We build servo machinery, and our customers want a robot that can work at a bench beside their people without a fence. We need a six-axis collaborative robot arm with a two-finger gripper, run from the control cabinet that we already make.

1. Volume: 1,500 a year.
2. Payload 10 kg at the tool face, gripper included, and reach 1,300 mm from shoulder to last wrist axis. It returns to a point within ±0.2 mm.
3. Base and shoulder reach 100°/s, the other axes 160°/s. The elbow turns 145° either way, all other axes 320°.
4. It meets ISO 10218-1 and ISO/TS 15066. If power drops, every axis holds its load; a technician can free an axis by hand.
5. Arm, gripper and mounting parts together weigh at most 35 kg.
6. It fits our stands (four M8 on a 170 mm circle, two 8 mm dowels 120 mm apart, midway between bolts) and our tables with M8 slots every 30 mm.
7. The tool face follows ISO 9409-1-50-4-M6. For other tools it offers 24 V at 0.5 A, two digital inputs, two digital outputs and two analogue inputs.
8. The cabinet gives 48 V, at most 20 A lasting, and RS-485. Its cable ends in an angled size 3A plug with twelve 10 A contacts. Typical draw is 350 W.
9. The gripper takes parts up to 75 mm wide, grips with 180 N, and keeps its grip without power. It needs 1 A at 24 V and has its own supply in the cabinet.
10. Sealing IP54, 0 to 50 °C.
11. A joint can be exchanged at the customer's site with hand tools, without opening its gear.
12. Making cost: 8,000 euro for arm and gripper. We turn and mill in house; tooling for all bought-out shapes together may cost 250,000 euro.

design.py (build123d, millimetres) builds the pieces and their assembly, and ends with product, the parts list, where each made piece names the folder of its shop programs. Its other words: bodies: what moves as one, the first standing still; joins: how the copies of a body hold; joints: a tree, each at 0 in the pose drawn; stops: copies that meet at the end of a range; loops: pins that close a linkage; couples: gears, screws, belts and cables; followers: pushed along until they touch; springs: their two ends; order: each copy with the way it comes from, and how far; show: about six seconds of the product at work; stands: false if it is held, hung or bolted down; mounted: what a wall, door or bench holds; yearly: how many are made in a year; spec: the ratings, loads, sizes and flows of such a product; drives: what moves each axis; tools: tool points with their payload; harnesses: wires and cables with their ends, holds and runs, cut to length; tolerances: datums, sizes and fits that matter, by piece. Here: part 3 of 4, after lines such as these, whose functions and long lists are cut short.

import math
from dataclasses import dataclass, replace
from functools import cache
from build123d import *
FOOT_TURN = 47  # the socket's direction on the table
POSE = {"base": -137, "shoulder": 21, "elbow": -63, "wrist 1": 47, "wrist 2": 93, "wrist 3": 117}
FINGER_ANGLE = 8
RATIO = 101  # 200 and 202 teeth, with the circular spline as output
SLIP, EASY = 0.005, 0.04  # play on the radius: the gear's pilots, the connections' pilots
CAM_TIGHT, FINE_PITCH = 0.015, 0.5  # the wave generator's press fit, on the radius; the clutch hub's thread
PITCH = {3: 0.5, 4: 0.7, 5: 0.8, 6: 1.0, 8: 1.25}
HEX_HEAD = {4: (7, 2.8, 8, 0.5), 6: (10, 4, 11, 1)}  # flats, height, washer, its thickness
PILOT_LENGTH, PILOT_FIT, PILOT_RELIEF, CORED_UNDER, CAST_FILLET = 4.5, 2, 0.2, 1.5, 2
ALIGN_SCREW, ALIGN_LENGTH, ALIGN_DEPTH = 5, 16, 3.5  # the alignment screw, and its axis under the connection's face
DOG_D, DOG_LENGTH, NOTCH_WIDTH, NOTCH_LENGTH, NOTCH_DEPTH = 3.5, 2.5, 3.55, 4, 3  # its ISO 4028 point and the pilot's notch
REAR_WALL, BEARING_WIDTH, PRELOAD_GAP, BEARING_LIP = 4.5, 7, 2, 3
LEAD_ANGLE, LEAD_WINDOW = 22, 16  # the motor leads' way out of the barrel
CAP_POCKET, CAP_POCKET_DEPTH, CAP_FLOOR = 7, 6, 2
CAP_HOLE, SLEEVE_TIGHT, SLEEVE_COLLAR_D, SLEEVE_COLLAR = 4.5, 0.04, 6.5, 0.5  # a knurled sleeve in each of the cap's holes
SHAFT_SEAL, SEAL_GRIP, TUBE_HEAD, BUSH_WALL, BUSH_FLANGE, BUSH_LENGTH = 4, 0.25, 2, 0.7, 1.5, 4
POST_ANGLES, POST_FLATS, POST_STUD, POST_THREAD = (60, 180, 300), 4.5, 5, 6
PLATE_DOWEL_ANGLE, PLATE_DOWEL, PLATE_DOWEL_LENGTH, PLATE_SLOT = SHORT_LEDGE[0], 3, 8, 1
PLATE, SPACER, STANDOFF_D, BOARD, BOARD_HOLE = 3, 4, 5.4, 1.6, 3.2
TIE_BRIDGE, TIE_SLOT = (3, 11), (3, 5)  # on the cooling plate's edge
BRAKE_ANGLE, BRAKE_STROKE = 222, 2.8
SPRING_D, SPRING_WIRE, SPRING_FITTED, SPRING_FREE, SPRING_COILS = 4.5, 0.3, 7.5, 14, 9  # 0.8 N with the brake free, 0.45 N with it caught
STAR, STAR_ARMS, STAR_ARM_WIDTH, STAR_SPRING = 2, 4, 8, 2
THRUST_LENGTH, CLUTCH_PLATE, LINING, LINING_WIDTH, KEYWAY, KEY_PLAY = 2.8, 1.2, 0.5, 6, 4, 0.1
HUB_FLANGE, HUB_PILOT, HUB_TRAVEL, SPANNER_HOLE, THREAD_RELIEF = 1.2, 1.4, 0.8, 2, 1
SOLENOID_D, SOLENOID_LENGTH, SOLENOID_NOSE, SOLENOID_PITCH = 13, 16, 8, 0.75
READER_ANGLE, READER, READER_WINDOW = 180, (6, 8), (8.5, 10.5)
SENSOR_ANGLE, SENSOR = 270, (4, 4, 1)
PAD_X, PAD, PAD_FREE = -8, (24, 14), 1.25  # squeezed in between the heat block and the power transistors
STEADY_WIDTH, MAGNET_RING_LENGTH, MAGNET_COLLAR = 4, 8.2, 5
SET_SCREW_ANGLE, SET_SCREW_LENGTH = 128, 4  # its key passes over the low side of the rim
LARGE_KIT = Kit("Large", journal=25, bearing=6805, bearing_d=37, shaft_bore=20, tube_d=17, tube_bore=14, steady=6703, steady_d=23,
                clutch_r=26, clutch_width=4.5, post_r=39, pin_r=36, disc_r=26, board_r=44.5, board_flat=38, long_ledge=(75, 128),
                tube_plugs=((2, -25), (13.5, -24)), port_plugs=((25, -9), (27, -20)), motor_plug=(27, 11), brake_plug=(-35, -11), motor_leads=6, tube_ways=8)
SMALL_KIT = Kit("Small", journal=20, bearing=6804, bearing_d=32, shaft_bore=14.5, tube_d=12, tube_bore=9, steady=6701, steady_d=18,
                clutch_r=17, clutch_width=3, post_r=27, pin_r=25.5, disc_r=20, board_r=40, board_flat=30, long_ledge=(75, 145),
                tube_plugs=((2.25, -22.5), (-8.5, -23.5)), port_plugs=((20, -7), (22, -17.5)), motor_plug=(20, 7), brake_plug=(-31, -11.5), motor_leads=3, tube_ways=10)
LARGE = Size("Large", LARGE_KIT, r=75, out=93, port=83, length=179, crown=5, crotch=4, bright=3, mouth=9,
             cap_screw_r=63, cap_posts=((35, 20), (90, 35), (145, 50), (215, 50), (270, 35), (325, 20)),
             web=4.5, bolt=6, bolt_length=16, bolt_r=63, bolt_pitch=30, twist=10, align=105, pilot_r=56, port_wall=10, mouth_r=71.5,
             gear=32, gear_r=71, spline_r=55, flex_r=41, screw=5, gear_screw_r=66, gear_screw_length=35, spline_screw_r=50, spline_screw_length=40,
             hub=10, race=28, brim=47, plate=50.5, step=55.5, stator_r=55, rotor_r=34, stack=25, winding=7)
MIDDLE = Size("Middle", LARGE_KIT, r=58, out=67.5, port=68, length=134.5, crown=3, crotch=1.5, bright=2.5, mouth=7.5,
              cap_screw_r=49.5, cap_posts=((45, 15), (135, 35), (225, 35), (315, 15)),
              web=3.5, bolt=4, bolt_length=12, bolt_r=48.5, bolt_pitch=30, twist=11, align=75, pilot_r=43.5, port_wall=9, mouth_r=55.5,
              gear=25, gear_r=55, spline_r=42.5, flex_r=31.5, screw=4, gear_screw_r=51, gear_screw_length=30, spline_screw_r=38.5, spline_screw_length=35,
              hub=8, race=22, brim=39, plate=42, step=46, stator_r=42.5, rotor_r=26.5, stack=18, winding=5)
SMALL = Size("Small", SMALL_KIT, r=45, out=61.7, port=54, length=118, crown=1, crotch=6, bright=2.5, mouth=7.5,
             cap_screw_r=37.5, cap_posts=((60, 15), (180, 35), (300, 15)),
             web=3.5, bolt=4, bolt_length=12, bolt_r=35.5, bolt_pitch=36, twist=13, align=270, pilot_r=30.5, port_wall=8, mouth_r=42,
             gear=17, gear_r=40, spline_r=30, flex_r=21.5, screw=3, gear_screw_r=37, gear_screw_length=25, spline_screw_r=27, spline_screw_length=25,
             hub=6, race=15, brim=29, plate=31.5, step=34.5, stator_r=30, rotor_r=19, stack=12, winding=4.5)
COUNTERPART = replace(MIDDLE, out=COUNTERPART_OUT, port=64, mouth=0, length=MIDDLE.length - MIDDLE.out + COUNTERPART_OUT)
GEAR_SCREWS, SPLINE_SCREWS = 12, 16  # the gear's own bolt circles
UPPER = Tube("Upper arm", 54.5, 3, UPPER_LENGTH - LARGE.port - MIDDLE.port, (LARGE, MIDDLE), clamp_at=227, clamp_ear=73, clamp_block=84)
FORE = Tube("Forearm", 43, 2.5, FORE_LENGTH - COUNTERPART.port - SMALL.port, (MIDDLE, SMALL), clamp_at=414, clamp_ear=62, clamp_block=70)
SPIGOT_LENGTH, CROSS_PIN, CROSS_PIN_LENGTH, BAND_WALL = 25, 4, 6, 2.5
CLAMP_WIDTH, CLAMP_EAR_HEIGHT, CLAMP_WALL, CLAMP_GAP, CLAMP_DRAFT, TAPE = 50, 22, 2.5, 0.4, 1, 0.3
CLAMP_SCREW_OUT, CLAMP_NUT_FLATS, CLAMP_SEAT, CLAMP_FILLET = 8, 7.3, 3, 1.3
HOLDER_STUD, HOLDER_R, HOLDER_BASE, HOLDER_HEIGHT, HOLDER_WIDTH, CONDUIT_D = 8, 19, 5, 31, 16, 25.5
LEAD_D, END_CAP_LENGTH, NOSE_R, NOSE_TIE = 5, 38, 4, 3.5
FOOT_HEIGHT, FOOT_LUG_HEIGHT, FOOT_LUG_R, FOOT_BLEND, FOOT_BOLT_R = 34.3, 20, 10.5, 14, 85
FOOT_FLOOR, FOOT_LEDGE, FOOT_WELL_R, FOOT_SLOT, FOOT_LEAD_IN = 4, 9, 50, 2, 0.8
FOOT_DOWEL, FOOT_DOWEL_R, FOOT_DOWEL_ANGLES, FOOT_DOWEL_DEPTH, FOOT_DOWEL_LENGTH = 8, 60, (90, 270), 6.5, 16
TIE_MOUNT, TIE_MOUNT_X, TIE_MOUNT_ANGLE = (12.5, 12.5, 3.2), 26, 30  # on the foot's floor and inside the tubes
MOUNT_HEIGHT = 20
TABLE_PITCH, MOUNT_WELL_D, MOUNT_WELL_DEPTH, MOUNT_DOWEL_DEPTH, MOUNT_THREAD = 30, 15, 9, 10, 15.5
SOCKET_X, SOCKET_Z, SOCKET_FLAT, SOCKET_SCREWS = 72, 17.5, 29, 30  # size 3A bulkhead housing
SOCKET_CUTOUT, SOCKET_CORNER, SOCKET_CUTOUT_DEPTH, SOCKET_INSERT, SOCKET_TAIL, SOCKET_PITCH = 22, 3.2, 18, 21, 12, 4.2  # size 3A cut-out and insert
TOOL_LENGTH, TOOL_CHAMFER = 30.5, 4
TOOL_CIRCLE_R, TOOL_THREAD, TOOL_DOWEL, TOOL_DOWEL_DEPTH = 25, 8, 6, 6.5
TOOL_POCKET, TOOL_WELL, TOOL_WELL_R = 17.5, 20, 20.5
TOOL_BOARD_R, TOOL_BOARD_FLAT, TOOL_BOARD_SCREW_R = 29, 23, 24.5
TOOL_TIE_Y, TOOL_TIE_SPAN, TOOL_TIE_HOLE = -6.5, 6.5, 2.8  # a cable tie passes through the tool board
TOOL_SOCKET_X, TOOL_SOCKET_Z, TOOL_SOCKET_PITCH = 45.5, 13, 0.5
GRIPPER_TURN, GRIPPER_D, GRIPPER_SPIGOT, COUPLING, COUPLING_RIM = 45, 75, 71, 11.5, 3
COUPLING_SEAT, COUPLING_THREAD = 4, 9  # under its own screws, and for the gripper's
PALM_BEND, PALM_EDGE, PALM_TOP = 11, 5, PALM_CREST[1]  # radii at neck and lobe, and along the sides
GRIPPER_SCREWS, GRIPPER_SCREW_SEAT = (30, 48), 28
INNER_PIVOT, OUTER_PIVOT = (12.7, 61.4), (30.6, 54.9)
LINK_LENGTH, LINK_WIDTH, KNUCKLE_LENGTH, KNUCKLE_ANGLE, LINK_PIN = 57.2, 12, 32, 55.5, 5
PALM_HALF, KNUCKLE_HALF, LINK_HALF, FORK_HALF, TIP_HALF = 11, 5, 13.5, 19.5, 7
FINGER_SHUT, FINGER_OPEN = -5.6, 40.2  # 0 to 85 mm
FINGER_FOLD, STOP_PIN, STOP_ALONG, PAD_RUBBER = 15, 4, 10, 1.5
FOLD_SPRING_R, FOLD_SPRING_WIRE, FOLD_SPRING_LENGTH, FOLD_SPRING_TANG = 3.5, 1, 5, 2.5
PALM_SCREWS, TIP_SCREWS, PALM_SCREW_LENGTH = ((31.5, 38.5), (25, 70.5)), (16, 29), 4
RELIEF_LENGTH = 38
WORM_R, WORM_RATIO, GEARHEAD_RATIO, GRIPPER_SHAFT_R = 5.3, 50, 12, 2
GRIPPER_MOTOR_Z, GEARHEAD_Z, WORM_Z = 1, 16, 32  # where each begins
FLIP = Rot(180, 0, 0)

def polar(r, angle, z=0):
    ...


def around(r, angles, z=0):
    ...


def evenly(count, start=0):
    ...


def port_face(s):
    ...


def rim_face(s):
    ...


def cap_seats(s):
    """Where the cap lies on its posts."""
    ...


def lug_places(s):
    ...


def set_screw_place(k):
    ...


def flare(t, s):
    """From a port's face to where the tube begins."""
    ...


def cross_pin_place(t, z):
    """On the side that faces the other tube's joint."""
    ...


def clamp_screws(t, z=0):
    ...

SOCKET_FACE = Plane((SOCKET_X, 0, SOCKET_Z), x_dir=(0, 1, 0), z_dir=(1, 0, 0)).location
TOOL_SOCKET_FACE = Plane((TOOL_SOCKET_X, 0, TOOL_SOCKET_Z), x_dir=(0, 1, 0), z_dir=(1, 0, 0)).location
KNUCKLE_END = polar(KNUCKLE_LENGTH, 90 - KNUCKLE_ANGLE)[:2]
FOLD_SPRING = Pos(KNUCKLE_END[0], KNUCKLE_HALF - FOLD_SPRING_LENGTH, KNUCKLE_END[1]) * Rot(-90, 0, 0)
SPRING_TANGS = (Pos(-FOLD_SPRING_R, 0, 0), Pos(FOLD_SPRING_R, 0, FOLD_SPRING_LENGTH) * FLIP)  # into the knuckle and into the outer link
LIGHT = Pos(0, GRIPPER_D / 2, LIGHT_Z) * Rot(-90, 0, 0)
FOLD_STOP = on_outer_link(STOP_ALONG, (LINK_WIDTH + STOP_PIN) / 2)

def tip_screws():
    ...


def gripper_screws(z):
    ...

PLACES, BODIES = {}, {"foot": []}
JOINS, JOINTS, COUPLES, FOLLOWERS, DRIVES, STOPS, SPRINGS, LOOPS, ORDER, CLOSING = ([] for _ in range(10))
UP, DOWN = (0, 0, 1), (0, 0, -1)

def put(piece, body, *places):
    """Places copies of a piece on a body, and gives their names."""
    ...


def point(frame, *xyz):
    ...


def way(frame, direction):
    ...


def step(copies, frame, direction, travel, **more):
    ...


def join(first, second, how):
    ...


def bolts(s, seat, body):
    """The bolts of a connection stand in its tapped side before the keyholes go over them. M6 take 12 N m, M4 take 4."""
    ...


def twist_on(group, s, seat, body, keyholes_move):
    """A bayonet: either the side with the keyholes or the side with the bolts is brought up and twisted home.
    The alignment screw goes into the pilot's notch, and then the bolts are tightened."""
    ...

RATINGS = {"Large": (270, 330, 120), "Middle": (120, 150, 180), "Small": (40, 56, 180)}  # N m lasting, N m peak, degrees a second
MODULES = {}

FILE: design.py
def fit_joint(name, s, frame, seat, fixed, output, rides, span=(-360, 360)):
    """One drive module. frame places its housing, seat its output flange; it rides on its own output at base and shoulder."""
    k, far = s.kit, s.length + 20
    rotor_body, pin_body, plunger_body, star_body = f"{name} rotor", f"{name} brake pin", f"{name} brake", f"{name} brake slip"
    at = lambda z, r=0, angle=0: frame * Location(polar(r, angle, z), (0, 0, angle))
    front = lambda copies: step(copies, frame, DOWN, far)
    rear = lambda copies: step(copies, frame, UP, far)
    on_posts = lambda z: [at(z, k.post_r, a) for a in POST_ANGLES]

    def bearing(kind, z, turning):
        return put(f"{k.name} {kind} bearing inner ring", turning, at(z)) + put(f"{k.name} {kind} bearing outer ring", fixed, at(z))

    case = put(f"{s.name} housing", fixed, frame)
    windings = put(f"{s.name} motor stator", fixed, frame)
    shaft = put(f"{s.name} motor shaft", rotor_body, frame)
    magnets = put(f"{s.name} motor rotor", rotor_body, frame)
    front_bearing, rear_bearing = bearing("shaft", s.step - BEARING_WIDTH, rotor_body), bearing("shaft", s.rear, rotor_body)
    preload = put(f"{k.name} preload wave washer", fixed, at(s.step - BEARING_WIDTH - PRELOAD_GAP))
    shield = put(f"{s.name} bearing plate", fixed, frame)
    flex = put(f"{s.name} flexspline", fixed, frame)
    main = put(f"{s.name} main bearing inner ring", output, seat) + put(f"{s.name} main bearing outer ring", fixed, frame)
    gear_screws = put(f"Gear screw M{s.screw}x{s.gear_screw_length}", fixed, *[at(s.race + 0.5, s.gear_screw_r, a) * FLIP for a in evenly(GEAR_SCREWS, 15)])
    cam = put(f"{s.name} wave generator", rotor_body, frame)
    spline = put(f"{s.name} circular spline", output, seat)
    slide = put(f"{s.name} slide ring", output, seat)
    flange = put(f"{s.name} output flange", output, seat)
    tube = put(f"{s.name} wire tube", output, seat)
    spline_screws = put(f"Gear screw M{s.screw}x{s.spline_screw_length}", output, *[seat * p * FLIP for p in around(s.spline_screw_r, s.spline_angles, -PILOT_LENGTH)])
    seal = put(f"{s.name} flat ring", output, seat)
    inner_seal = put(f"{k.name} shaft seal", output, seat * Pos(0, 0, s.seal_z))
    bushes = put(f"{k.name} wire bush", output, seat * Pos(0, 0, -TUBE_HEAD) * FLIP, seat * Pos(0, 0, s.tube_end))

    pin_place = at(s.pin_floor, k.pin_r, BRAKE_ANGLE)
    spring = put("Brake spring", fixed, pin_place)
    pin = put("Brake pin", pin_body, pin_place)
    thrust = put(f"{k.name} thrust ring", rotor_body, at(s.rear + BEARING_WIDTH))
    star = put(f"{k.name} brake star", star_body, at(s.star_z, 0, BRAKE_ANGLE + 180 / STAR_ARMS))
    linings = put(f"{k.name} brake lining", star_body, at(s.star_z - LINING), at(s.star_z + STAR))
    plates = put(f"{k.name} clutch plate", rotor_body, at(s.pack_z), at(s.spring_z - CLUTCH_PLATE))
    clutch = put(f"{s.name} brake wave spring", rotor_body, at(s.spring_z))
    hub = put(f"{k.name} clutch hub", rotor_body, at(s.clutch_z))
    disc = put(f"{k.name} motor encoder disc", rotor_body, at(s.disc_z))
    plate_dowel = put("Plate dowel", fixed, at(s.cooler_z + PLATE - PLATE_DOWEL_LENGTH, k.ledge_r, PLATE_DOWEL_ANGLE))
    cooler = put(f"{k.name} cooling plate", fixed, at(s.cooler_z))
    solenoid = put("Brake solenoid", fixed, at(s.cooler_z, k.pin_r, BRAKE_ANGLE)) + put("Solenoid plunger", plunger_body, at(s.cooler_z, k.pin_r, BRAKE_ANGLE))
    steady = bearing("tube", s.cooler_z, output)
    plate_screws = put("Plate screw", fixed, *[at(s.cooler_z + PLATE, k.ledge_r, a) for a in k.plate_screws])
    block = put("Heat block", fixed, frame * Pos(PAD_X, k.pad_y, s.cooler_z + PLATE))
    pad = put("Thermal pad", fixed, frame * Pos(PAD_X, k.pad_y, s.cooler_z + 2 * PLATE))
    standoffs = put("Board standoff", fixed, *on_posts(s.cooler_z))
    board = put(f"{k.name} drive board", fixed, at(s.board_z))
    reader = put("Motor encoder reader", fixed, at(s.board_z, k.reader_r, READER_ANGLE))
    sensor = put("Output encoder reader", fixed, at(s.board_z + BOARD, k.sensor_r, SENSOR_ANGLE))
    board_screws = put("Board screw", fixed, *on_posts(s.board_z + BOARD))
    magnet_place = at(s.cooler_z + STEADY_WIDTH, 0, SET_SCREW_ANGLE)
    magnet = put(f"{k.name} output encoder ring", output, magnet_place)
    set_screw = put("Encoder set screw", output, magnet_place * set_screw_place(k))
    cap_posts = stand_cap_posts(s, frame, fixed)

    join(windings, case, "glue")
    join(magnets, shaft, "glue")
    join(disc, shaft, "glue")  # a removable retaining compound, once the slip torque is set
    join(linings, star, "glue")
    join(front_bearing[:1] + rear_bearing[:1] + cam, shaft, "press")
    join(rear_bearing[1:], case, "glue")  # it takes the wave generator's thrust both ways, in a warm housing too
    join(seal, slide + flange, "press")  # it is stretched on
    join(flange, tube, "glue")
    join(inner_seal, flange, "press")
    join(steady[:1] + bushes, tube, "press")
    join(reader + sensor, board, "solder")
    join(standoffs, cooler, "press")
    join(plate_dowel, case, "press")
    join(cooler + pad, block, "glue")  # the block is bonded with a thermal adhesive

    ORDER.extend([
        {"group": f"{name} shaft", "steps": [{"put": shaft}, rear(magnets), rear(rear_bearing), front(front_bearing)]},
        {"group": f"{name} output", "steps": [{"put": flange}, rear(inner_seal), front(tube), front(bushes[:1])]},
        {"group": f"{name} star", "steps": [{"put": star}, front(linings[:1]), rear(linings[1:])]},
        {"group": f"{name} cooler", "steps": [{"put": cooler}, front(standoffs), *map(rear, (block, pad, solenoid))]},
        {"group": f"{name} board", "steps": [{"put": board}, front(reader), rear(sensor)]},
    ])
    # The splines are meshed before the wave generator is pressed on, with the shaft's rear end on an anvil.
    # The slide ring waits in the housing's mouth while a thin torque spanner tightens the connection's bolts
    steps = [{"put": case}, *map(front, (windings, [f"@{name} shaft"], preload, shield, flex, main, gear_screws, spline, cam, slide, [f"@{name} output"], spline_screws)),
             *map(rear, (spring, pin, plate_dowel, thrust, plates[:1], [f"@{name} star"], plates[1:], clutch, hub, disc)),
             *map(rear, (steady, [f"@{name} cooler"], plate_screws, [f"@{name} board"], board_screws, magnet)),
             step(set_screw, magnet_place, (1, 0, 0), 15), rear(bushes[1:]), rear(cap_posts)]
    CLOSING.append({"put": seal, "in_place": "opened"})  # it waits on the housing until the bolts are tight

    axis, centre = way(frame, UP), point(frame, 0, 0, s.race)
    parent, child = (output, fixed) if rides else (fixed, output)
    rated, peak, speed = RATINGS[s.name]
    JOINTS.extend([
        {"name": name, "type": "hinge", "on": parent, "moves": child, "at": centre, "axis": axis, "range": list(span)},
        {"name": rotor_body, "type": "hinge", "on": fixed, "moves": rotor_body, "at": point(frame, 0, 0, s.stack_start), "axis": axis},
        *[{"name": body, "type": "slide", "on": fixed, "moves": body, "at": point(pin_place, 0, 0, 0), "axis": axis, "range": [0, BRAKE_STROKE]} for body in (plunger_body, pin_body)],
        {"name": star_body, "type": "hinge", "on": rotor_body, "moves": star_body, "at": point(frame, 0, 0, s.star_z), "axis": axis, "holds_by": plates[1:] + linings[1:]},
    ])
    COUPLES.append({"follows": rotor_body, "drive": name, "ratio": -RATIO if rides else RATIO, "between": cam + (flex if rides else spline), "unit": True})
    DRIVES.append({"joint": name, "by": windings + magnets, "rated": rated, "peak": peak, "speed": speed, "brake": True})
    DRIVES.append({"joint": plunger_body, "by": solenoid, "rated": 1.5, "peak": 2, "speed": 150})
    FOLLOWERS.append({"joint": pin_body, "between": pin + solenoid[1:], "toward": 1})
    STOPS.extend({"joint": plunger_body, "at": end, "between": solenoid[::-1]} for end in (0, BRAKE_STROKE))
    SPRINGS.append({"copy": spring[0], "from": [fixed, point(pin_place, 0, 0, 0)], "to": [pin_body, point(pin_place, 0, 0, SPRING_FITTED)]})
    MODULES[name] = {"size": s, "frame": frame, "board": board[0], "stator": windings[0], "solenoid": solenoid[0], "cooler": cooler[0], "post": cap_posts[-1]}
    close_cap(s, frame, fixed, case)
    return steps


def stand_cap_posts(s, frame, body):
    return [put(f"Post {length}", body, frame * place * Rot(0, 0, 30))[0] for (_, length), place in zip(s.cap_posts, lug_places(s))]


def close_cap(s, frame, body, case):
    gasket, screws = put(f"{s.name} cap gasket", body, frame * rim_face(s)), [frame * seat * Pos(0, 0, CAP_FLOOR + SLEEVE_COLLAR) for seat in cap_seats(s)]
    lid, sleeves = put(f"{s.name} cap", body, frame), put("Cap sleeve", body, *[frame * seat for seat in cap_seats(s)])
    join(gasket, case, "glue")
    join(sleeves, lid, "press")
    CLOSING.append({"group": f"cap of {case[0]}", "steps": [{"put": lid}, step(sleeves, frame, UP, 20)]})
    for copies in (gasket, [f"@cap of {case[0]}"], put("Cap screw", body, *screws)):
        CLOSING.append(step(copies, frame, UP, s.r))


def fit_tube(t, seat, body):
    """A tube with its two bonded and pinned ends, which go on over the wires once these are tied in the open tube; gives the seat at its far end."""
    far = seat * Pos(0, 0, t.span) * FLIP
    tube = put(f"{t.name} tube", body, seat * Pos(0, 0, flare(t, t.ends[0])))
    mounts, ends = [], []
    for s, face, side in zip(t.ends, (seat, far), (1, -1)):
        end = put(f"{t.name} {s.name.lower()} end", body, face)
        place = face * cross_pin_place(t, flare(t, s) + SPIGOT_LENGTH / 2)
        pin = put("Cross pin", body, place * Pos(0, 0, -CROSS_PIN_LENGTH - 0.1))
        join(end, tube, "glue")
        join(pin, end + tube, "press")
        wall = math.sqrt((t.r - t.wall) ** 2 - (TIE_MOUNT[1] / 2) ** 2)
        spot = face * around(wall, [side * TIE_MOUNT_ANGLE], flare(t, s) + SPIGOT_LENGTH + TIE_MOUNT[0])[0] * Rot(0, -90, 0)
        mount = put("Tie mount", body, spot)
        join(mount, tube, "glue")
        mounts.append({"put": mount, "path": [way(spot, (0, 0, 15)), way(face, (0, 0, -60))]})
        ends += [step(end, face, DOWN, 50), step(pin, place, UP, 20)]
    ORDER.append({"group": t.name, "steps": [{"put": tube}, *mounts, *ends]})
    return far


def fit_band(t, s, seat):
    """A closed ring: it waits on the tube's end while the bolts are tightened, and is then stretched over their heads"""
    band = put(f"{s.name} rubber band", t.name.lower(), seat)
    join(band, [f"{t.name} {s.name.lower()} end-1"], "press")
    ORDER.append({"put": band, "in_place": "opened"})


def fit_clamp(t, seat, body, side, swivel):
    """Two screws draw the halves tight round the tube and the holder's stud; gives the middle of the holder's ring, x along the conduit."""
    frame = seat * Pos(0, 0, t.clamp_at) * Rot(0, 0, side) * Rot(90, 0, 0)
    stud = frame * Plane((t.clamp_block + 0.4, 0, 0), x_dir=(0, 1, 0), z_dir=(1, 0, 0)).location
    halves = put(f"{t.name} clamp half", body, frame, frame * FLIP)
    holder = put("Holder base", body, stud) + put("Conduit holder", body, stud * Rot(0, 0, swivel))
    tape = put(f"{t.name} clamp tape", body, frame)
    join(tape, halves[:1], "glue")
    CLOSING.extend([step(halves[:1], frame, UP, 70), step(holder, frame, DOWN, 40), step(halves[1:], frame, DOWN, 70),
                    step(put("Clamp nut", body, *[frame * FLIP * p for p in clamp_screws(t, CLAMP_SEAT)]), frame, DOWN, 60),
                    step(put("Clamp screw", body, *[frame * p for p in clamp_screws(t, CLAMP_SEAT)]), frame, UP, 70),
                    {"put": tape, "in_place": "wound"}])
    return stud * Rot(0, 0, swivel) * Pos(0, 0, HOLDER_HEIGHT)


def fit_finger(side, hand):
    """A five-bar: the knuckle on the worm wheel's shaft, the outer link sprung on it, the inner link beside them, the fingertip across both links."""
    swing = Rot(0, FINGER_ANGLE, 0)
    outer, inner = (hand * Pos(x, 0, z) * swing for x, z in (OUTER_PIVOT, INNER_PIVOT))
    tip = inner * Pos(0, 0, LINK_LENGTH) * swing.inverse()
    across = lambda frame, x, z, half: frame * Pos(x, half, z) * Rot(90, 0, 0)
    both_faces = lambda frame, x, z, half: [frame * Pos(x, 0, z) * Rot(turn, 0, 0) * Pos(0, 0, half) for turn in (90, -90)]
    finger, fold, link, end = f"{side} finger", f"{side} outer link", f"{side} inner link", f"{side} fingertip"
    stop, folding = put("Finger stop pin", finger, across(outer, *FOLD_STOP, LINK_HALF)), put("Finger outer link", fold, outer)
    spring = put("Finger spring", finger, outer * FOLD_SPRING)
    copies = [*put("Finger knuckle", finger, outer), *stop, *folding, *spring,
              *put("Finger pin", fold, across(outer, *KNUCKLE_END, LINK_HALF + 0.5), across(outer, 0, LINK_LENGTH, LINK_HALF + 0.5)),
              *put("Finger inner link", link, inner), *put("Finger pin", link, across(inner, 0, LINK_LENGTH, LINK_HALF + 0.5)),
              *put("Palm pin", "tool", *both_faces(inner, 0, 0, FORK_HALF - 0.5)), *put("Fingertip", end, tip), *put("Finger pad", end, tip), *put("Finger pad rubber", end, tip),
              *put("Fingertip screw", end, *[tip * p for p in tip_screws()]), *put("Palm screw", "tool", *[p for x, z in PALM_SCREWS for p in both_faces(hand, x, z, PALM_HALF)])]
    axis = way(hand, (0, 1, 0))
    JOINTS.extend([
        {"name": finger, "type": "hinge", "on": "tool", "moves": finger, "at": point(outer, 0, 0, 0), "axis": axis, "range": [FINGER_SHUT - FINGER_ANGLE, FINGER_OPEN - FINGER_ANGLE]},
        {"name": fold, "type": "hinge", "on": finger, "moves": fold, "at": point(outer, KNUCKLE_END[0], 0, KNUCKLE_END[1]), "axis": axis, "range": [0, FINGER_FOLD]},
        {"name": end, "type": "hinge", "on": fold, "moves": end, "at": point(outer, 0, 0, LINK_LENGTH), "axis": axis},
        {"name": link, "type": "hinge", "on": "tool", "moves": link, "at": point(inner, 0, 0, 0), "axis": axis},
    ])
    LOOPS.append({"between": [link, end], "at": point(tip, 0, 0, 0), "axis": axis})
    STOPS.append({"joint": fold, "at": 0, "between": folding + stop})
    FOLLOWERS.append({"joint": fold, "between": folding + stop, "toward": -1})
    tangs = [point(outer * FOLD_SPRING * tang, 0, 0, -FOLD_SPRING_TANG) for tang in SPRING_TANGS]
    SPRINGS.append({"copy": spring[0], "from": [finger, tangs[0]], "to": [fold, tangs[1]]})
    return copies


def turn(joint):
    return Rot(0, 0, POSE[joint])


# Foot
MOUNT = Rot(0, 0, FOOT_TURN)
FOOT = MOUNT * Pos(0, 0, MOUNT_HEIGHT)
SOCKET = FOOT * SOCKET_FACE
seat = FOOT * Pos(0, 0, FOOT_HEIGHT)
foot_bolts = put("Foot bolt", "foot", *[FOOT * p for p in around(FOOT_BOLT_R, evenly(4, 45), FOOT_LUG_HEIGHT + 1.6)])
foot_dowels = put("Foot dowel", "foot", *[FOOT * p for p in around(FOOT_DOWEL_R, FOOT_DOWEL_ANGLES, -MOUNT_DOWEL_DEPTH)])
tie_mount = put("Tie mount", "foot", FOOT * Pos(TIE_MOUNT_X, 0, FOOT_FLOOR))
join(foot_dowels, ["Mounting plate-1"], "press")
join(tie_mount, ["Foot-1"], "glue")
ORDER += [{"put": put("Mounting plate", "foot", MOUNT)}, step(foot_dowels, FOOT, UP, 20), step(put("Foot", "foot", FOOT), FOOT, UP, 30),
          step(put("Foot washer", "foot", *[FOOT * p for p in around(FOOT_BOLT_R, evenly(4, 45), FOOT_LUG_HEIGHT)]), FOOT, UP, 40), step(foot_bolts, FOOT, UP, 60),
          step(tie_mount, FOOT, UP, 40), step(put("Foot socket", "foot", SOCKET), SOCKET, UP, 40),
          step(put("Socket screw", "foot", *[SOCKET * p for p in around(SOCKET_SCREWS / 2, (0, 180), 3)]), SOCKET, UP, 40)]

# Base and shoulder ride on their own output flanges
for name, parent, child in (("base", "foot", "shoulder link"), ("shoulder", "shoulder link", "upper arm")):
    frame = seat * turn(name)
    steps = fit_joint(name, LARGE, frame, seat, child, parent, rides=True)
    ORDER += [{"group": name, "steps": steps}, bolts(LARGE, seat, parent), *twist_on(name, LARGE, seat, parent, True)]
    seat = frame * port_face(LARGE)

# Upper arm and elbow. The controller would allow 360 degrees either way; the range ends at 165, where the wrist meets the shoulder
UPPER_SEAT, seat = seat, fit_tube(UPPER, seat, "upper arm")
ORDER += [bolts(LARGE, UPPER_SEAT, "upper arm"), *twist_on(UPPER.name, LARGE, UPPER_SEAT, "upper arm", True)]
fit_band(UPPER, LARGE, UPPER_SEAT)
frame = seat * port_face(MIDDLE).inverse()
ELBOW_SEAT = frame * turn("elbow")
STRAIGHT = -180 - POSE["elbow"]
steps = fit_joint("elbow", MIDDLE, frame, ELBOW_SEAT, "upper arm", "forearm", rides=False, span=(STRAIGHT - 165, STRAIGHT + 165))
ORDER += [{"group": "elbow", "steps": steps + [bolts(MIDDLE, seat, "upper arm")]}, *twist_on("elbow", MIDDLE, seat, "upper arm", False)]
fit_band(UPPER, MIDDLE, seat)

# Counterpart and forearm
BEND = ELBOW_SEAT * FLIP
steps = [{"put": put("Elbow counterpart", "forearm", BEND)}, step(stand_cap_posts(COUNTERPART, BEND, "forearm"), BEND, UP, 60), bolts(MIDDLE, ELBOW_SEAT, "forearm")]
ORDER += [{"group": "counterpart", "steps": steps}, *twist_on("counterpart", MIDDLE, ELBOW_SEAT, "forearm", False)]
close_cap(MIDDLE, BEND * Pos(0, 0, COUNTERPART.out - MIDDLE.out), "forearm", ["Elbow counterpart-1"])
FORE_SEAT = BEND * port_face(COUNTERPART)
seat = fit_tube(FORE, FORE_SEAT, "forearm")
ORDER += [bolts(MIDDLE, FORE_SEAT, "forearm"), *twist_on(FORE.name, MIDDLE, FORE_SEAT, "forearm", True)]
fit_band(FORE, MIDDLE, FORE_SEAT)

# Each wrist joint hangs by its port
for name, parent, child in (("wrist 1", "forearm", "first wrist link"), ("wrist 2", "first wrist link", "second wrist link"), ("wrist 3", "second wrist link", "tool")):
    frame = seat * port_face(SMALL).inverse()
    steps = fit_joint(name, SMALL, frame, frame * turn(name), parent, child, rides=False)
    ORDER += [{"group": name, "steps": steps + [bolts(SMALL, seat, parent)]}, *twist_on(name, SMALL, seat, parent, False)]
    if parent == "forearm":
        fit_band(FORE, SMALL, seat)
    seat = frame * turn(name)

# Tool flange
TOOL = seat * FLIP
TOOL_SOCKET = TOOL * TOOL_SOCKET_FACE
TOOL_BOARD = TOOL * Pos(0, 0, TOOL_POCKET) * FLIP
steps = [{"put": put("Tool flange", "tool", TOOL)}, step(put("Tool socket", "tool", TOOL_SOCKET), TOOL_SOCKET, UP, 30),
         step(put("Tool board", "tool", TOOL_BOARD), seat, UP, 40),
         step(put("Tool board screw", "tool", *[TOOL_BOARD * p for p in around(TOOL_BOARD_SCREW_R, POST_ANGLES, BOARD)]), seat, UP, 40), bolts(SMALL, seat, "tool")]
ORDER += [{"group": "tool flange", "steps": steps}, *twist_on("tool flange", SMALL, seat, "tool", False)]

# Gripper
COUPLING_FACE = TOOL * Pos(0, 0, TOOL_LENGTH) * Rot(0, 0, GRIPPER_TURN)
HAND = COUPLING_FACE * Pos(0, 0, COUPLING)
RELIEF = COUPLING_FACE * Pos(-GRIPPER_D / 2, 0, COUPLING / 2) * Rot(0, -90, 0)
tool_dowel = put("Tool dowel", "tool", TOOL * Pos(TOOL_CIRCLE_R, 0, TOOL_LENGTH - 5.5))
join(tool_dowel, ["Tool flange-1"], "press")  # m6 in the standard's H7 is only a light drive fit, and the palm shuts it in
CLOSING += [step(copies, HAND, UP, 170) for copies in (
    tool_dowel, put("Gripper coupling", "tool", COUPLING_FACE) + put("Lead relief", "tool", RELIEF),
    put("Coupling screw with thread lock", "tool", *[COUPLING_FACE * p for p in around(TOOL_CIRCLE_R, evenly(4), COUPLING_SEAT)]),
    put("Gripper palm", "tool", HAND) + put("Status light", "tool", HAND * LIGHT) + put("Gripper motor", "tool", HAND) + put("Gripper motor rotor", "gripper rotor", HAND)
    + put("Gripper gearhead", "tool", HAND) + put("Gripper worm", "gripper worm", HAND)
    + put("Palm pad", "tool", HAND * Pos(0, 0, PALM_TOP)) + fit_finger("right", HAND) + fit_finger("left", HAND * Rot(0, 0, 180)),
    put("Gripper screw", "tool", *[HAND * p for p in gripper_screws(GRIPPER_SCREW_SEAT)]))]
JOINTS += [{"name": body, "type": "hinge", "on": "tool", "moves": body, "at": point(HAND, 0, 0, z), "axis": way(HAND, UP)}
           for body, z in (("gripper worm", OUTER_PIVOT[1]), ("gripper rotor", GEARHEAD_Z))]
COUPLES += [{"follows": "gripper worm", "drive": "right finger", "ratio": WORM_RATIO, "between": ["Gripper worm-1", "Finger knuckle-1"], "unit": True},
            {"follows": "left finger", "drive": "gripper worm", "ratio": 1 / WORM_RATIO, "between": ["Finger knuckle-2", "Gripper worm-1"], "unit": True},
            {"follows": "gripper rotor", "drive": "gripper worm", "ratio": GEARHEAD_RATIO, "between": ["Gripper motor rotor-1", "Gripper worm-1"], "unit": True}]
# The gearhead passes 80 % and the worm 40 %, so the motor's lasting 0.06 N m gives 11 N m at both knuckles together, a grip of 100 N.
# Its peak of 0.13 N m gives 25 N m, or 220 N: it takes 18 W for that, stalled on the part for a moment, and the worm then keeps the grip without current.
# The fingers run free at 75 degrees a second (7,500 rpm, 150 mm/s)
DRIVES.append({"joint": "right finger", "by": ["Gripper motor-1", "Gripper motor rotor-1"], "rated": 11, "peak": 25, "speed": 75, "brake": True})  # its brake is the self-locking worm

# Conduit holders and the supply plug
UPPER_HOLDER = fit_clamp(UPPER, UPPER_SEAT, "upper arm", side=92, swivel=-47)
FORE_HOLDER = fit_clamp(FORE, FORE_SEAT, "forearm", side=-83, swivel=80)
END_CAP = FORE_HOLDER * Pos(HOLDER_WIDTH / 2, 0, 0) * Rot(0, 90, 0)
nose_tie = put("Nose tie", "forearm", END_CAP * Pos(0, 0, END_CAP_LENGTH - NOSE_TIE - 0.5))
join(nose_tie, ["Conduit end cap-1"], "tie")
CLOSING += [step(put("Conduit end cap", "forearm", END_CAP), END_CAP, UP, 30), {"put": nose_tie, "in_place": "tied"},
            step(put("Supply plug", "foot", SOCKET), SOCKET, UP, 40), step(put("Tool socket cover", "tool", TOOL_SOCKET), TOOL_SOCKET, UP, 12)]

# ================================================================ Wiring

# Rails and cables. The control box, with its supply, safety relays and stop button, is a cabinet of its own and is left out.
#   48 V   from the control box at the foot's socket, 7.3 A in a usual cycle; the box trips over 20 A lasting, or 25 A for two seconds.
#          At rated torque and full speed a large joint takes 18 A, the elbow 12 A and a wrist 4 A; the controller shares the 20 A among them.
#          The stop button cuts it there, and the brakes fall in. The socket's metal housing earths the foot through its two screws.
#          It runs from board to board in keyed eight-way plugs (ten-way at a wrist's outlet) of 6 A a contact, one wire to a contact: four AWG20 a pole up to wrist 1, then three AWG24
#          behind each wrist's 10 A fuse, and one AWG24 to the tool from a contact with a 1.5 A fuse. Each board also has its own fuse (20, 5 or 1 A).
#          A wrist's fused outlet has ten ways, so that it can't be swapped with the inlet; the large boards' two plugs have the same pins.
#          The RS-485 bus is a harness of its own beside the supply, twisted from plug to plug with a lay of 15 mm.
#          The brake's solenoid on J4 has another of 1 A, a diode, and two low-side switches in a row, the controller's and the monitor's:
#          it gets 0.5 A for a tenth of a second to pull in, and a quarter of that to hold.
#   12 V   made on each drive board, 0.1 A: the next rail, and through the monitor's switch the three gate drivers.
#   3.3 V  made on each board, 0.15 A: controller, monitor, bus, current amplifiers and both encoders' readers, which are soldered to the board.
#   24 V   made on the tool board, 0.6 A: the tool's M8 socket. The gripper has its own 24 V, 1 A, from the control box through the conduit.
#   Each motor hangs on J3 of its joint's board: 14.5 A on two contacts a phase at base and shoulder, 10 A at the elbow, 3.8 A in the wrists.

PLUG_HEIGHT, ARCH, TIE_GAP, BUS_ASIDE, POST_SLANT, BRIDGE_SLANT = 16.5, 7, 3, 3.6, 50, 45
TAILS = {LARGE: {"tube": (65, 55), "port": (43, 35)}, MIDDLE: {"tube": (40, 25), "port": (43, 35)}, SMALL: {"tube": (28, 30), "port": (38, 33)}}  # from a tie to the supply's and the bus's plug
# A joint's turn is taken by the stretch along its axis: 2,000 degrees a metre at the base, and 2,900 in the wrists.
# So the supply is split into thin, fine-stranded wires in slippery insulation: the AWG20 bear 2,500 degrees a metre, the AWG24 3,400 and the bus's AWG26 3,900.
TRUNK = ("+48V", 20, {1: 1, 2: 2, 3: 3, 4: 4})  # net, gauge, and from which contact to which
ONWARD, TO_TOOL = ("ONWARD>+48V", 24, {3: 2, 4: 3, 5: 4}), ("TOOL>+48V", 24, {1: 1})
HARNESSES = []


def plug(joint, ref, **more):
    return {"board": MODULES[joint]["board"], "ref": ref, **more}


def tie(copy, place, along, aside):
    """Holds the supply, and the bus beside it."""
    return [{"tie": copy, "at": point(place, *(gap * v for v in aside)), "along": way(place, along)} for gap in (0, BUS_ASIDE)]


def on_post(post, s, frame):
    """The wires pass the last of the cap's posts aslant, and are tied to it above the rim."""
    return tie(post, frame * lug_places(s)[-1] * Pos(-POST_FLATS / 2 - TIE_GAP, 0, s.cap_posts[-1][1] / 2) * Rot(POST_SLANT, 0, 0), (0, 1, 0), DOWN)


def on_mount(number):
    return tie(f"Tie mount-{number}", PLACES["Tie mount"][number - 1] * Pos(0, 0, TIE_MOUNT[2] + TIE_GAP), (1, 0, 0), (0, (-1) ** number, 0))


def down_from_plug(s, at):
    """Over the board's flat edge and down beside it."""
    (x, y), top, gap = at, s.board_z + BOARD + PLUG_HEIGHT, min(s.kit.board_flat + 11, s.r - 9.5)
    return [((x + gap) / 2, y, top + ARCH), (gap, y, top - 2), (gap, y, s.cooler_z)]


def way_to_port(joint):
    s, frame = MODULES[joint]["size"], MODULES[joint]["frame"]
    return [point(frame, s.port - 14, -3, s.out + 5)]


def way_through_joint(joint):
    s, frame = MODULES[joint]["size"], MODULES[joint]["frame"]
    angle, top = s.cap_posts[-1][0] + 25, s.length - 8
    return [point(frame, *p) for p in (polar(0.6 * s.cap_screw_r, angle, top), polar(0.15 * s.cap_screw_r, angle, top - 3), (0, 0, s.tube_end), (0, 0, s.step), (0, 0, -TUBE_HEAD))]


def link_end(name, plugs, tails, ties, back=4, **when):
    """For the supply and for the bus: its plug, its tail, and the tie that takes twist and pull off it. back: from a live contact's number to its return's."""
    return {"name": name, "plugs": [p | when for p in plugs], "tails": tails, "ties": [t | when for t in ties], "back": back}


def board_end(joint, side, **when):
    """A link's end at a drive board, on the side of its wire tube or its port. The supply's contacts pass the wire tube bare, and then click into their housing."""
    module = MODULES[joint]
    s, frame, k = module["size"], module["frame"], module["size"].kit
    if side == "tube":
        refs, ways, ties = ("J1", "J5"), k.tube_ways, on_post(module["post"], s, frame)
    else:
        bridge = frame * Pos(k.board_flat + TIE_BRIDGE[0] + TIE_GAP, k.port_plugs[0][1], s.cooler_z + PLATE / 2)
        refs, ways, ties = ("J2", "J6"), 8, tie(module["cooler"], bridge * Rot(-BRIDGE_SLANT, 0, 0), (0, 1, 0), DOWN)
    key = "inlet and outlet have the black and the natural key" if k is LARGE_KIT else "the inlet has eight ways, the outlet ten"
    plugs = (plug(joint, refs[0], fitted_in_place=side == "tube", keyed=key), plug(joint, refs[1], keyed="by the reach of its tail"))
    return link_end(joint, plugs, TAILS[s][side], ties, back=ways // 2, **when)


def link(name, after, first, led, last, supply, amps, holds=None):
    """Supply and bus from one board to the next, side by side. In a joint the supply's wires twist loose between two ties."""
    (net, gauge, contacts), a, b = supply, first["name"], last["name"]
    share = round(amps / len(contacts), 1)
    power = [[net, f"{a}.{pin}", f"{b}.{to}", f"AWG{gauge} red PTFE flex", share] for pin, to in contacts.items()]
    power += [["GND", f"{a}.{pin + first['back']}", f"{b}.{to + last['back']}", f"AWG{gauge} black PTFE flex", share] for pin, to in contacts.items()]
    pair = [[line, f"{a}.{pin}", f"{b}.{pin}", f"AWG26 {colour} PTFE flex", 0.05] for pin, line, colour in ((1, "BUS_A", "white"), (2, "BUS_B", "blue"))]
    for n, (title, wires) in enumerate(((name, power), (f"{name} bus", pair))):
        via = [a, first["tails"][n], f"{a} tie", *led, f"{b} tie", last["tails"][n], b]
        runs = [via]
        if wires is pair:
            runs = [{"via": via, "cover": "twisted"}]
        elif holds:
            near, far = (via.index(hold) for hold in holds)
            runs = [via[:near + 1], {"via": via[near:far + 1], "cover": "braid"}, via[far:]]
        ties = {f"{a} tie": first["ties"], **(holds or {}), f"{b} tie": last["ties"]}
        HARNESSES.append({"name": title, "after": after, "ends": {a: first["plugs"][n], b: last["plugs"][n]},
                          "holds": {hold: both[n] for hold, both in ties.items()}, "runs": runs, "wires": wires})


def joint_leads(joint, amps):
    """The leads that motor and solenoid come with."""
    module = MODULES[joint]
    s, frame, k = module["size"], module["frame"], module["size"].kit
    winding = frame * around(s.stator_r - 4.5, [LEAD_ANGLE], s.stack_end + s.winding)[0] * Rot(0, LEAD_LEAN[s], 0)
    phases = [pair for pair in zip("WVU", ("black", "white", "red")) for _ in range(k.motor_leads // 3)]
    HARNESSES.append({"name": f"{joint} motor", "after": module["board"].replace("drive board", "output encoder ring"),
                      "ends": {"board": plug(joint, "J3", fitted_in_place=True), "motor": {"on": module["stator"], "by": "lead", "at": point(winding, 0, 0, 0), "out": way(winding, UP), "row": way(winding, (0, 1, 0)), "pitch": 2}},
                      "runs": [["board", LEAD_LENGTHS[s][0], *[point(frame, *p) for p in down_from_plug(s, k.motor_plug)], "motor"]],
                      "wires": [[f"PHASE_{phase}", f"board.{pin}", f"motor.{pin}", f"AWG20 {colour} silicone", 3 * amps / k.motor_leads] for pin, (phase, colour) in enumerate(phases, 1)]})
    x, y, z = polar(k.pin_r, BRAKE_ANGLE + 270 / k.pin_r, s.cooler_z + PLATE + SOLENOID_LENGTH)
    HARNESSES.append({"name": f"{joint} brake", "after": HARNESSES[-1]["after"],
                      "ends": {"board": plug(joint, "J4"), "coil": {"on": module["solenoid"], "by": "lead", "at": point(frame, x, y, z), "out": way(frame, UP), "row": way(frame, polar(1, BRAKE_ANGLE)), "pitch": 1.2}},
                      "runs": [["board", LEAD_LENGTHS[s][1], point(frame, (x + k.brake_plug[0]) / 2, (y + k.brake_plug[1]) / 2, z + 10), "coil"]],
                      "wires": [["COIL", "board.1", "coil.1", "AWG26 red silicone", 0.13], ["BRAKE", "board.2", "coil.2", "AWG26 black silicone", 0.13]]})


LEAD_LENGTHS = {LARGE: (80, 35), MIDDLE: (85, 35), SMALL: (80, 33)}  # motor, brake
LEAD_LEAN = {LARGE: 0, MIDDLE: 0, SMALL: 35}  # in the wrists the leads are laced to the winding leaning outward, clear of the brake star
for name, amps in zip(MODULES, (14.5, 14.5, 10, 3.8, 3.8, 3.8)):
    joint_leads(name, amps)


def inlet(xs, ys):
    pins = [point(SOCKET, SOCKET_PITCH * x, SOCKET_PITCH * y, -SOCKET_TAIL) for x in xs for y in ys]
    return {"on": "Foot socket-1", "by": "ferrule", "at": [sum(v) / len(pins) for v in zip(*pins)], "out": way(SOCKET, DOWN), "pins": {str(n): p for n, p in enumerate(pins, 1)}}

INLET = link_end("socket", (inlet((0, 1), (-1.5, -0.5, 0.5, 1.5)), inlet((-1,), (-0.5, 0.5))), (32, 32), on_mount(1), after="Foot socket-1")
TOOL_TIE = tie("Tool board-1", TOOL_BOARD * Pos(-BUS_ASIDE / 2, TOOL_TIE_Y, BOARD + TIE_GAP), (0, 1, 0), (1, 0, 0))
OUTLET = link_end("tool", [{"board": "Tool board-1", "ref": ref} for ref in ("J1", "J3")], (9, 12), TOOL_TIE, back=1, after="Tool board-1")
link("foot to base", "@base", INLET, [320, point(FOOT, 6, 0, SOCKET_Z), *way_through_joint("base")[::-1]], board_end("base", "tube"), TRUNK, 20)
link("base to shoulder", "@shoulder", board_end("base", "port"), [320, *way_to_port("base"), *way_through_joint("shoulder")[::-1]], board_end("shoulder", "tube"), TRUNK, 20)
# The two long links are tied into the open tubes on the bench, 37 mm inside each mouth; their tails are led on and plugged as the joints go on.
link("shoulder to elbow", "Tie mount-3", board_end("shoulder", "port", after="@Upper arm"), [130, *way_to_port("shoulder"), "near", 355, "far", 115, *way_to_port("elbow")],
     board_end("elbow", "port", after="@elbow"), TRUNK, 20, {"near": on_mount(2), "far": on_mount(3)})
link("elbow to wrist 1", "Tie mount-5", board_end("elbow", "tube", after="@Forearm"), [360, *way_through_joint("elbow"), point(BEND, 15, 0, COUNTERPART.out - 5), "near", 355, "far", 85],
     board_end("wrist 1", "port", after="@wrist 1"), TRUNK, 12.4, {"near": on_mount(4), "far": on_mount(5)})
for first, last, amps in (("wrist 1", "wrist 2", 8.4), ("wrist 2", "wrist 3", 4.4)):
    link(f"{first} to {last}", f"@{last}", board_end(first, "tube"), [205, *way_through_joint(first), *way_to_port(last)], board_end(last, "port"), ONWARD, amps)
link("wrist 3 to tool", "@tool flange", board_end("wrist 3", "tube"), [178, *way_through_joint("wrist 3"), point(TOOL_BOARD, 0, 4, 6)], OUTLET, TO_TOOL, 0.4)

TOOL_PINS = (("AI0", "white"), ("AI1", "brown"), ("DI1", "green"), ("DI0", "yellow"), ("+24V", "grey"), ("DO1", "pink"), ("DO0", "blue"), ("GND", "red"))
HARNESSES.append({"name": "tool socket", "after": "Tool board screw-1",
                  "ends": {"board": {"board": "Tool board-1", "ref": "J2", "fitted_in_place": True},
                           "socket": {"on": "Tool socket-1", "by": "lead", "at": point(TOOL_SOCKET, 0, 0, -8), "out": way(TOOL_SOCKET, DOWN),
                                      "pins": {str(pin): point(TOOL_SOCKET, *polar(1.7, a, -8)) for pin, a in enumerate(evenly(8), 1)}}},
                  "runs": [["board", 30, "socket"]],
                  "wires": [[net, f"board.{pin}", f"socket.{pin}", f"AWG28 {colour}", 0.6 if pin > 4 else 0.01] for pin, (net, colour) in enumerate(TOOL_PINS, 1)]})

# The gripper's lead rises in a loop across the wrist, is gripped by the end cap's nose, and runs on through the conduit to the control box.
# A full turn of two wrists at once takes up 840 mm of it. That slack is laid over the neck of wrist 2, in an open bight behind it
# The conduit bows out sideways past the elbow, and is set against its spring so that it runs level and turns sharply down to the upper arm.
# Below the shoulder it hangs past the table's edge in a slack loop, long enough for base and shoulder, and goes on to the box
LEAD_LOOP = [[-765, -268, 263], [-738, -273, 323], [-653, -251, 331], [-595, -251, 338], [-612, -206, 352], [-653, -141, 341], [-708, -101, 317],
             [-764, -90, 302], [-794, -83, 282], [-769, -65, 247], [-716, -81, 263], [-704, -95, 312], [-701, -102, 364], [-689, -127, 395],
             [-661, -152, 408], [-622, -125, 408]]
CONDUIT_BOW = [[-480, 100, 400], [-395, 140, 335], [-295, 155, 330], [-205, 150, 425], [-175, 75, 520], [-160, 5, 580], [-95, -60, 565]]
CONDUIT_DROP = [[180, -290, 330], [270, -430, 150], [270, -590, -10], [310, -630, -200], [430, -480, -300], [460, -290, -230], [390, -160, -170],
                [300, 10, -160]]
LOOP_LENGTH, BOW_LENGTH, DROP_LENGTH = 1000, 1110, 1800
holder = lambda copy, frame: {"by": copy, "at": point(frame, 0, 0, 0), "along": way(frame, (1, 0, 0))}
HARNESSES.append({"name": "gripper lead", "after": "Forearm clamp tape-1",
                  "ends": {"gripper": {"on": "Lead relief-1", "by": "lead", "at": point(RELIEF, 0, 0, RELIEF_LENGTH), "out": way(RELIEF, UP)},
                           "box": {"by": "open", "at": CONDUIT_DROP[-1], "out": [0.7, -0.6, -0.3]}},
                  "holds": {"nose": holder("Conduit end cap-1", END_CAP * Pos(0, 0, END_CAP_LENGTH - 5) * Rot(0, -90, 0)),
                            "forearm": holder("Conduit holder-2", FORE_HOLDER), "upper arm": holder("Conduit holder-1", UPPER_HOLDER)},
                  "runs": [{"via": ["gripper", LOOP_LENGTH, *LEAD_LOOP, "nose"]}, ["nose", 41, "forearm"],
                           {"via": ["forearm", BOW_LENGTH, *CONDUIT_BOW, "upper arm"], "cover": "conduit 19"},
                           {"via": ["upper arm", DROP_LENGTH, *CONDUIT_DROP[:-1], "box"], "cover": "conduit 19"}],
                  "cables": [{"kind": "4x0.34 star quad robot cable", "d": LEAD_D, "from": "gripper", "to": "box",
                              "cores": [["+24V", "1", "1", "red", 1], ["GND", "2", "2", "black", 1], ["RS485+", "3", "3", "white", 0.05], ["RS485-", "4", "4", "green", 0.05]]}]})

# ================================================================ Pieces, made and bought

GREY, BLUE, BRIGHT, BLACK = "#6b6760 paint", "#a3c3d9 plastic", "aluminium", "#17171a paint"
PIECES = {}


def made(name, material, finish, **more):
    PIECES[name] = {"folder": name.lower().replace(" ", "_"), "material": material, "finish": finish, **more}


def bought(name, what, finish=None, material=None, grams=None, **more):
    known = {"finish": finish, "material": material, "grams": grams}
    PIECES[name] = {"bought": what, **{key: value for key, value in known.items() if value}, **more}


def thread(male, d, at, z0, z1, pitch=None):
    return {"male": male, "d": d, "pitch": pitch or PITCH[d], "from": [at[0], at[1], z0], "to": [at[0], at[1], z1]}


# Lasting motor torque, of which gear and seals pass 70 %; grams of stator, rotor, flexspline, circular spline, wave generator, and the main bearing's two rings
CATALOGUE = {LARGE: (3.9, 1110, 515, 230, 540, 370, 640, 920), MIDDLE: (1.75, 460, 205, 115, 250, 155, 320, 450), SMALL: (0.58, 150, 62, 50, 85, 45, 140, 195)}
# Strip, free height and fitted force of the clutch's wave spring. On its two linings the star slips at 4.9, 2 and 0.6 N m. At the joint that holds
# 1.7 times what weight and payload ask, or more
CLUTCH_SPRINGS = {LARGE: (0.75, 3.9, 280), MIDDLE: (0.55, 4, 115), SMALL: (0.35, 3.5, 55)}
for s, (torque, *grams) in CATALOGUE.items():
    made(f"{s.name} housing", "aluminium A356", GREY)
    made(f"{s.name} cap", "PP", BLUE)
    made(f"{s.name} cap gasket", "foam", "black rubber")
    made(f"{s.name} flat ring", "rubber NBR", "black rubber")
    made(f"{s.name} rubber band", "rubber NBR", "black rubber")
    made(f"{s.name} slide ring", "PTFE", "grey plastic")
    made(f"{s.name} output flange", "aluminium 7075-T6", BRIGHT)
    made(f"{s.name} wire tube", "aluminium 6061-T6", BRIGHT)
    made(f"{s.name} bearing plate", "aluminium 6061-T6", BRIGHT)
    made(f"{s.name} motor shaft", "alloy steel 42CrMo4", "steel", threads=[thread(True, s.kit.hub_thread, (0, 0), s.disc_z, s.spring_z + THREAD_RELIEF, FINE_PITCH)])
    motor = f"frameless three-phase servo motor {2 * s.stator_r:g} x {s.stack}, 48 V, {torque} N m"
    gear = f"strain wave gear size {s.gear}, 100:1, hollow hat type, high torque"
    main = f"crossed roller bearing {2 * s.flex_r + 4:g} x {2 * s.gear_r} x {s.brim - s.race:g}, sealed, with bolt circles"
    bought(f"{s.name} motor stator", motor, "copper", "electrical steel M270-35A", grams[0])
    bought(f"{s.name} motor rotor", motor, "blackened steel", "steel", grams[1])
    for part, weight in zip(("flexspline", "circular spline", "wave generator"), grams[2:]):
        bought(f"{s.name} {part}", gear, "steel", "steel", weight)
    bought(f"{s.name} main bearing inner ring", main, "steel", "bearing steel 100Cr6", grams[5],
           threads=[thread(False, s.screw, polar(s.spline_screw_r, a), s.race, s.brim - 3) for a in s.spline_angles])
    bought(f"{s.name} main bearing outer ring", main, "steel", "bearing steel 100Cr6", grams[6])
    strip, free, force = CLUTCH_SPRINGS[s]
    bought(f"{s.name} brake wave spring", f"wave spring washer {2 * s.kit.clutch_r} x {strip}, {free} high when free, {force} N at {STAR_SPRING}", "steel", "spring steel",
           round(0.045 * s.kit.clutch_r * s.kit.clutch_width * strip, 1))
    for length in (s.gear_screw_length, s.spline_screw_length):
        bought(f"Gear screw M{s.screw}x{length}", f"ISO4762 M{s.screw}x{length}", "blackened steel")
    bought(f"Joint bolt M{s.bolt}", f"hexagon bolt M{s.bolt}x{s.bolt_length} 10.9 with captive washer and thread lock patch", "zinc steel", "bolt steel 23MnB4", {4: 2.2, 6: 6.5}[s.bolt],
           threads=[thread(True, s.bolt, (0, 0), 0, HEX_HEAD[s.bolt][3] - s.bolt_length)])

for k, size in ((LARGE_KIT, 1.6), (SMALL_KIT, 1)):
    made(f"{k.name} thrust ring", "steel C45", "blackened steel")
    made(f"{k.name} clutch plate", "stainless spring steel 301", "stainless steel")
    made(f"{k.name} brake star", "wear steel 450 HB", "blackened steel")
    made(f"{k.name} clutch hub", "steel C45", "blackened steel", threads=[thread(False, k.hub_thread, (0, 0), HUB_FLANGE, -HUB_PILOT, FINE_PITCH)])
    made(f"{k.name} cooling plate", "aluminium 5052-H32", BRIGHT)
    made(f"{k.name} drive board", "FR4", "green plastic")
    for which, weight in (("inner", 1), ("outer", 2)):
        bought(f"{k.name} shaft bearing {which} ring", f"BEARING {k.bearing}")
        bought(f"{k.name} tube bearing {which} ring", f"thin ball bearing {k.steady}-2RS, {k.tube_d} x {k.steady_d} x {STEADY_WIDTH}", "steel", "bearing steel 100Cr6", weight * size)
    bought(f"{k.name} preload wave washer", f"wave washer for a {k.bearing_d} mm bearing seat, 0.4 strip, 3.5 high when free, 60 N at {PRELOAD_GAP}", "blackened steel", "spring steel", 0.7 * size)
    bought(f"{k.name} brake lining", f"dry friction facing {2 * k.clutch_r} x {2 * (k.clutch_r - LINING_WIDTH)} x {LINING}, friction 0.38 on steel", "#5a4a3a plastic", "phenolic laminate", round(0.3 * size**2, 1))
    bought(f"{k.name} shaft seal", f"radial shaft seal {k.nose} x {k.seal_d} x {SHAFT_SEAL}, NBR, without garter spring", "black rubber", "rubber NBR", round(1.2 * size, 1))
    bought(f"{k.name} wire bush", f"nylon cable bush for a {k.tube_bore} mm hole", "black plastic", "PA6", round(0.17 * size, 2))
    bought(f"{k.name} motor encoder disc", f"reflective optical encoder disc {2 * k.disc_r} mm, centred on a hub with a {k.nose} H7 bore", "chrome", "aluminium", round(3 * size, 1))
    bought(f"{k.name} output encoder ring", f"absolute encoder magnet ring {2 * k.magnet_r:g} mm on a hub", "dark grey plastic", "stainless steel 430", 17 * size,
           threads=[{"male": False, "d": 3, "pitch": PITCH[3], "from": point(set_screw_place(k), 0, 0, 0), "to": point(set_screw_place(k), 0, 0, -SET_SCREW_LENGTH)}])

made("Heat block", "aluminium 5052-H32", BRIGHT)
made("Brake pin", "stainless steel 420", "steel")
made("Brake spring", "spring steel", "steel")
SOLENOID = "tubular push solenoid actuator 13 x 16, 96 ohm: pulls in at 48 V, holds with 1.5 W"
bought("Brake solenoid", SOLENOID, "zinc steel", "steel", 12, threads=[thread(True, SOLENOID_NOSE, (0, 0), PLATE, 0, SOLENOID_PITCH)])
bought("Solenoid plunger", SOLENOID, "steel", "steel", 2)
bought("Motor encoder reader", "reflective optical encoder module, 3.3 V, quadrature and index, for a gap of 0.5 to 2 mm", "black plastic", "PBT-GF30", 0.6)
bought("Output encoder reader", "off-axis absolute magnetic encoder chip, 3.3 V, SPI", "black plastic", "epoxy", 0.1)
bought("Thermal pad", f"self-adhesive thermal gap pad {PAD[0]} x {PAD[1]} x {PAD_FREE}, 5 W/mK", "#8fa0b4 plastic", "silicone", 1)
bought("Encoder set screw", f"ISO4026 M3x{SET_SCREW_LENGTH}")  # it, the posts and the solenoids go in with a drop of thread lock
bought("Board standoff", f"self-clinching standoff M3 x {PLATE + SPACER}", "zinc steel", "steel", 0.9, threads=[thread(False, 3, (0, 0), PLATE + SPACER, 0)])
bought("Plate dowel", f"ISO2338 {PLATE_DOWEL}x{PLATE_DOWEL_LENGTH}")
bought("Plate screw", "ISO7380 M3x8")
bought("Alignment screw", f"set screw with dog point, ISO 4028 M{ALIGN_SCREW} x {ALIGN_LENGTH} 45H, with thread lock patch", "zinc steel", "bolt steel 23MnB4", 1.7,
       threads=[thread(True, ALIGN_SCREW, (0, 0), ALIGN_LENGTH - DOG_LENGTH, 0)])
bought("Board screw", "ISO4762 M3x6")
bought("Cap screw", "button head screw M3x8 A2 with thread lock patch", "stainless steel", "stainless steel 304", 0.6,
       threads=[thread(True, 3, (0, 0), 0, -8)])
bought("Cap sleeve", f"headed compression limiter for M3, knurled, for a {CAP_HOLE} hole in a {CAP_FLOOR} wall", "nickel", "brass", 0.2)
for length in sorted({length for _, length in LARGE.cap_posts + SMALL.cap_posts}):
    bought(f"Post {length}", f"hexagon spacer post M3 x {length}, male and female", "zinc steel", "steel", round(0.15 * length, 1),
           threads=[thread(True, 3, (0, 0), 0, -POST_STUD), thread(False, 3, (0, 0), length, length - 7.5)])

made("Elbow counterpart", "aluminium A356", GREY)
for t in (UPPER, FORE):
    made(f"{t.name} tube", "aluminium 6063-T6", BRIGHT)
    made(f"{t.name} clamp half", "PA6-GF30", "#3a3a40 plastic")
    bought(f"{t.name} clamp tape", f"self-adhesive warning tape, {CLAMP_WIDTH} wide", "#d8c81e plastic", "PVC", 7, flexible=True)
    for s in t.ends:
        made(f"{t.name} {s.name.lower()} end", "aluminium 6061-T6", BRIGHT)
bought("Cross pin", f"ISO2338 {CROSS_PIN}x{CROSS_PIN_LENGTH}")
bought("Clamp screw", "ISO4762 M4x12")
bought("Clamp nut", "ISO10511 M4")
HOLDER = "ratchet swivel holder with end cap for corrugated conduit M25"
bought("Holder base", HOLDER, "black plastic", "PA6", 7)
bought("Conduit holder", HOLDER, "black plastic", "PA6", 20)
bought("Conduit end cap", HOLDER, "black plastic", "PA6", 9)
bought("Nose tie", f"cable tie {NOSE_TIE} wide", "black plastic", "PA6", 0.3, flexible=True)

made("Foot", "aluminium 6061-T6", BRIGHT)
made("Mounting plate", "aluminium 6061-T6", BRIGHT)
bought("Foot dowel", f"ISO2338 {FOOT_DOWEL}x{FOOT_DOWEL_LENGTH}")
bought("Foot bolt", "ISO4762 M8x35", "zinc steel")
bought("Foot washer", "ISO7089 M8")
CONNECTOR = "rectangular connector size 3A, 12 poles 10 A and earth: bulkhead housing with gasket and crimp contacts, and angled hood"
bought("Foot socket", CONNECTOR, "zinc steel", "zinc", 45)
bought("Supply plug", CONNECTOR, "#9a9da0 paint", "zinc", 85)
bought("Tie mount", f"self-adhesive cable tie mount {TIE_MOUNT[0]} x {TIE_MOUNT[1]}", "white plastic", "PA6", 0.3)
bought("Socket screw", "ISO4762 M3x10")
made("Tool flange", "aluminium 6061-T6", BRIGHT)
made("Tool board", "FR4", "green plastic")
bought("Tool board screw", "ISO7380 M3x6")
TOOL_CONNECTOR = "sealed panel connector M8, 8 poles, with leads and screw cover"
bought("Tool socket", TOOL_CONNECTOR, "nickel", "brass", 6, threads=[thread(True, 8, (0, 0), 0, -8, TOOL_SOCKET_PITCH), thread(True, 8, (0, 0), 9, 2, 1)])
bought("Tool socket cover", TOOL_CONNECTOR, BRIGHT, "aluminium", 1, threads=[thread(False, 8, (0, 0), 2, 9.8, 1)])
bought("Tool dowel", f"ISO2338 {TOOL_DOWEL}x10")

GRIPPER_COUPLING = "gripper coupling ISO 9409-1-50-4-M6 with spring contacts and lead"
bought("Gripper coupling", GRIPPER_COUPLING, BLACK, "aluminium", 100, threads=[thread(False, 5, tuple(p.position), COUPLING, COUPLING - COUPLING_THREAD) for p in gripper_screws(0)])
bought("Lead relief", GRIPPER_COUPLING, "brass", "brass", 8)
bought("Coupling screw with thread lock", "ISO7380 M6x10")
bought("Gripper screw", "ISO4762 M5x35", "blackened steel")
GRIPPER = f"two-finger gripper 85 mm, 220 N, 24 V: brushless servo 0.06 N m with encoder, planetary head and worm gearbox, {GEARHEAD_RATIO * WORM_RATIO}:1 in all"
for name, finish, material, grams in (("Gripper palm", BLACK, "aluminium", 310), ("Gripper motor", "steel", "steel", 65), ("Gripper motor rotor", "steel", "steel", 25),
                                      ("Gripper gearhead", "steel", "steel", 60), ("Gripper worm", "steel", "steel", 25),
                                      ("Finger knuckle", BRIGHT, "aluminium", 16), ("Finger outer link", BLACK, "aluminium", 28),
                                      ("Finger inner link", BLACK, "aluminium", 28), ("Fingertip", BLACK, "aluminium", 18), ("Finger pad", BRIGHT, "aluminium", 10.5),
                                      ("Finger pin", "stainless steel", "stainless steel 304", 4), ("Palm pin", "stainless steel", "stainless steel 304", 2),
                                      ("Palm screw", "stainless steel", "stainless steel 304", 0.7), ("Fingertip screw", "stainless steel", "stainless steel 304", 0.7),
                                      ("Finger stop pin", "stainless steel", "stainless steel 304", 2.6), ("Finger spring", "steel", "spring steel", 0.6),
                                      ("Finger pad rubber", "black rubber", "silicone", 1.4), ("Palm pad", "black rubber", "silicone", 1.8), ("Status light", "#4a4aff plastic", "PC", 0.02)):
    bought(name, GRIPPER, finish, material, grams)

# Pin holes that are reamed through both pieces, and the fits, which are held closer than the general tolerance.
# Gear seat and bearing plate are gauged one by one; with the ground shaft they keep the wave generator within about 0.02 of its gear's middle.
TOLERANCES = {"together": [[f"{t.name} tube", f"{t.name} {s.name.lower()} end"] for t in (UPPER, FORE) for s in t.ends]}


def fit(r, z, size, **more):
    return {"at": [-r, 0, z], "size": size, **more}


def level(r, angle, z):
    """A face in the chain that sets the reader's gap. With bearing, disc, standoffs and reader the gap stays within 0.5 of its size."""
    return {"at": list(polar(r, angle, z)), "place": 0.05}


def recess_fit(s, face):
    return {"at": point(face, s.pilot_r, 0, -PILOT_FIT), "size": "H8"}


def pilot_fit(s):
    return fit(s.pilot_r - EASY, -1, "h7")


def limits(piece, datum, *features):
    """datum: radius and z on the face that seats. The first feature is the second datum."""
    TOLERANCES[piece] = {"general": "ISO 2768-mK", "datums": [[-datum[0], 0, datum[1]], features[0]["at"]], "features": features}
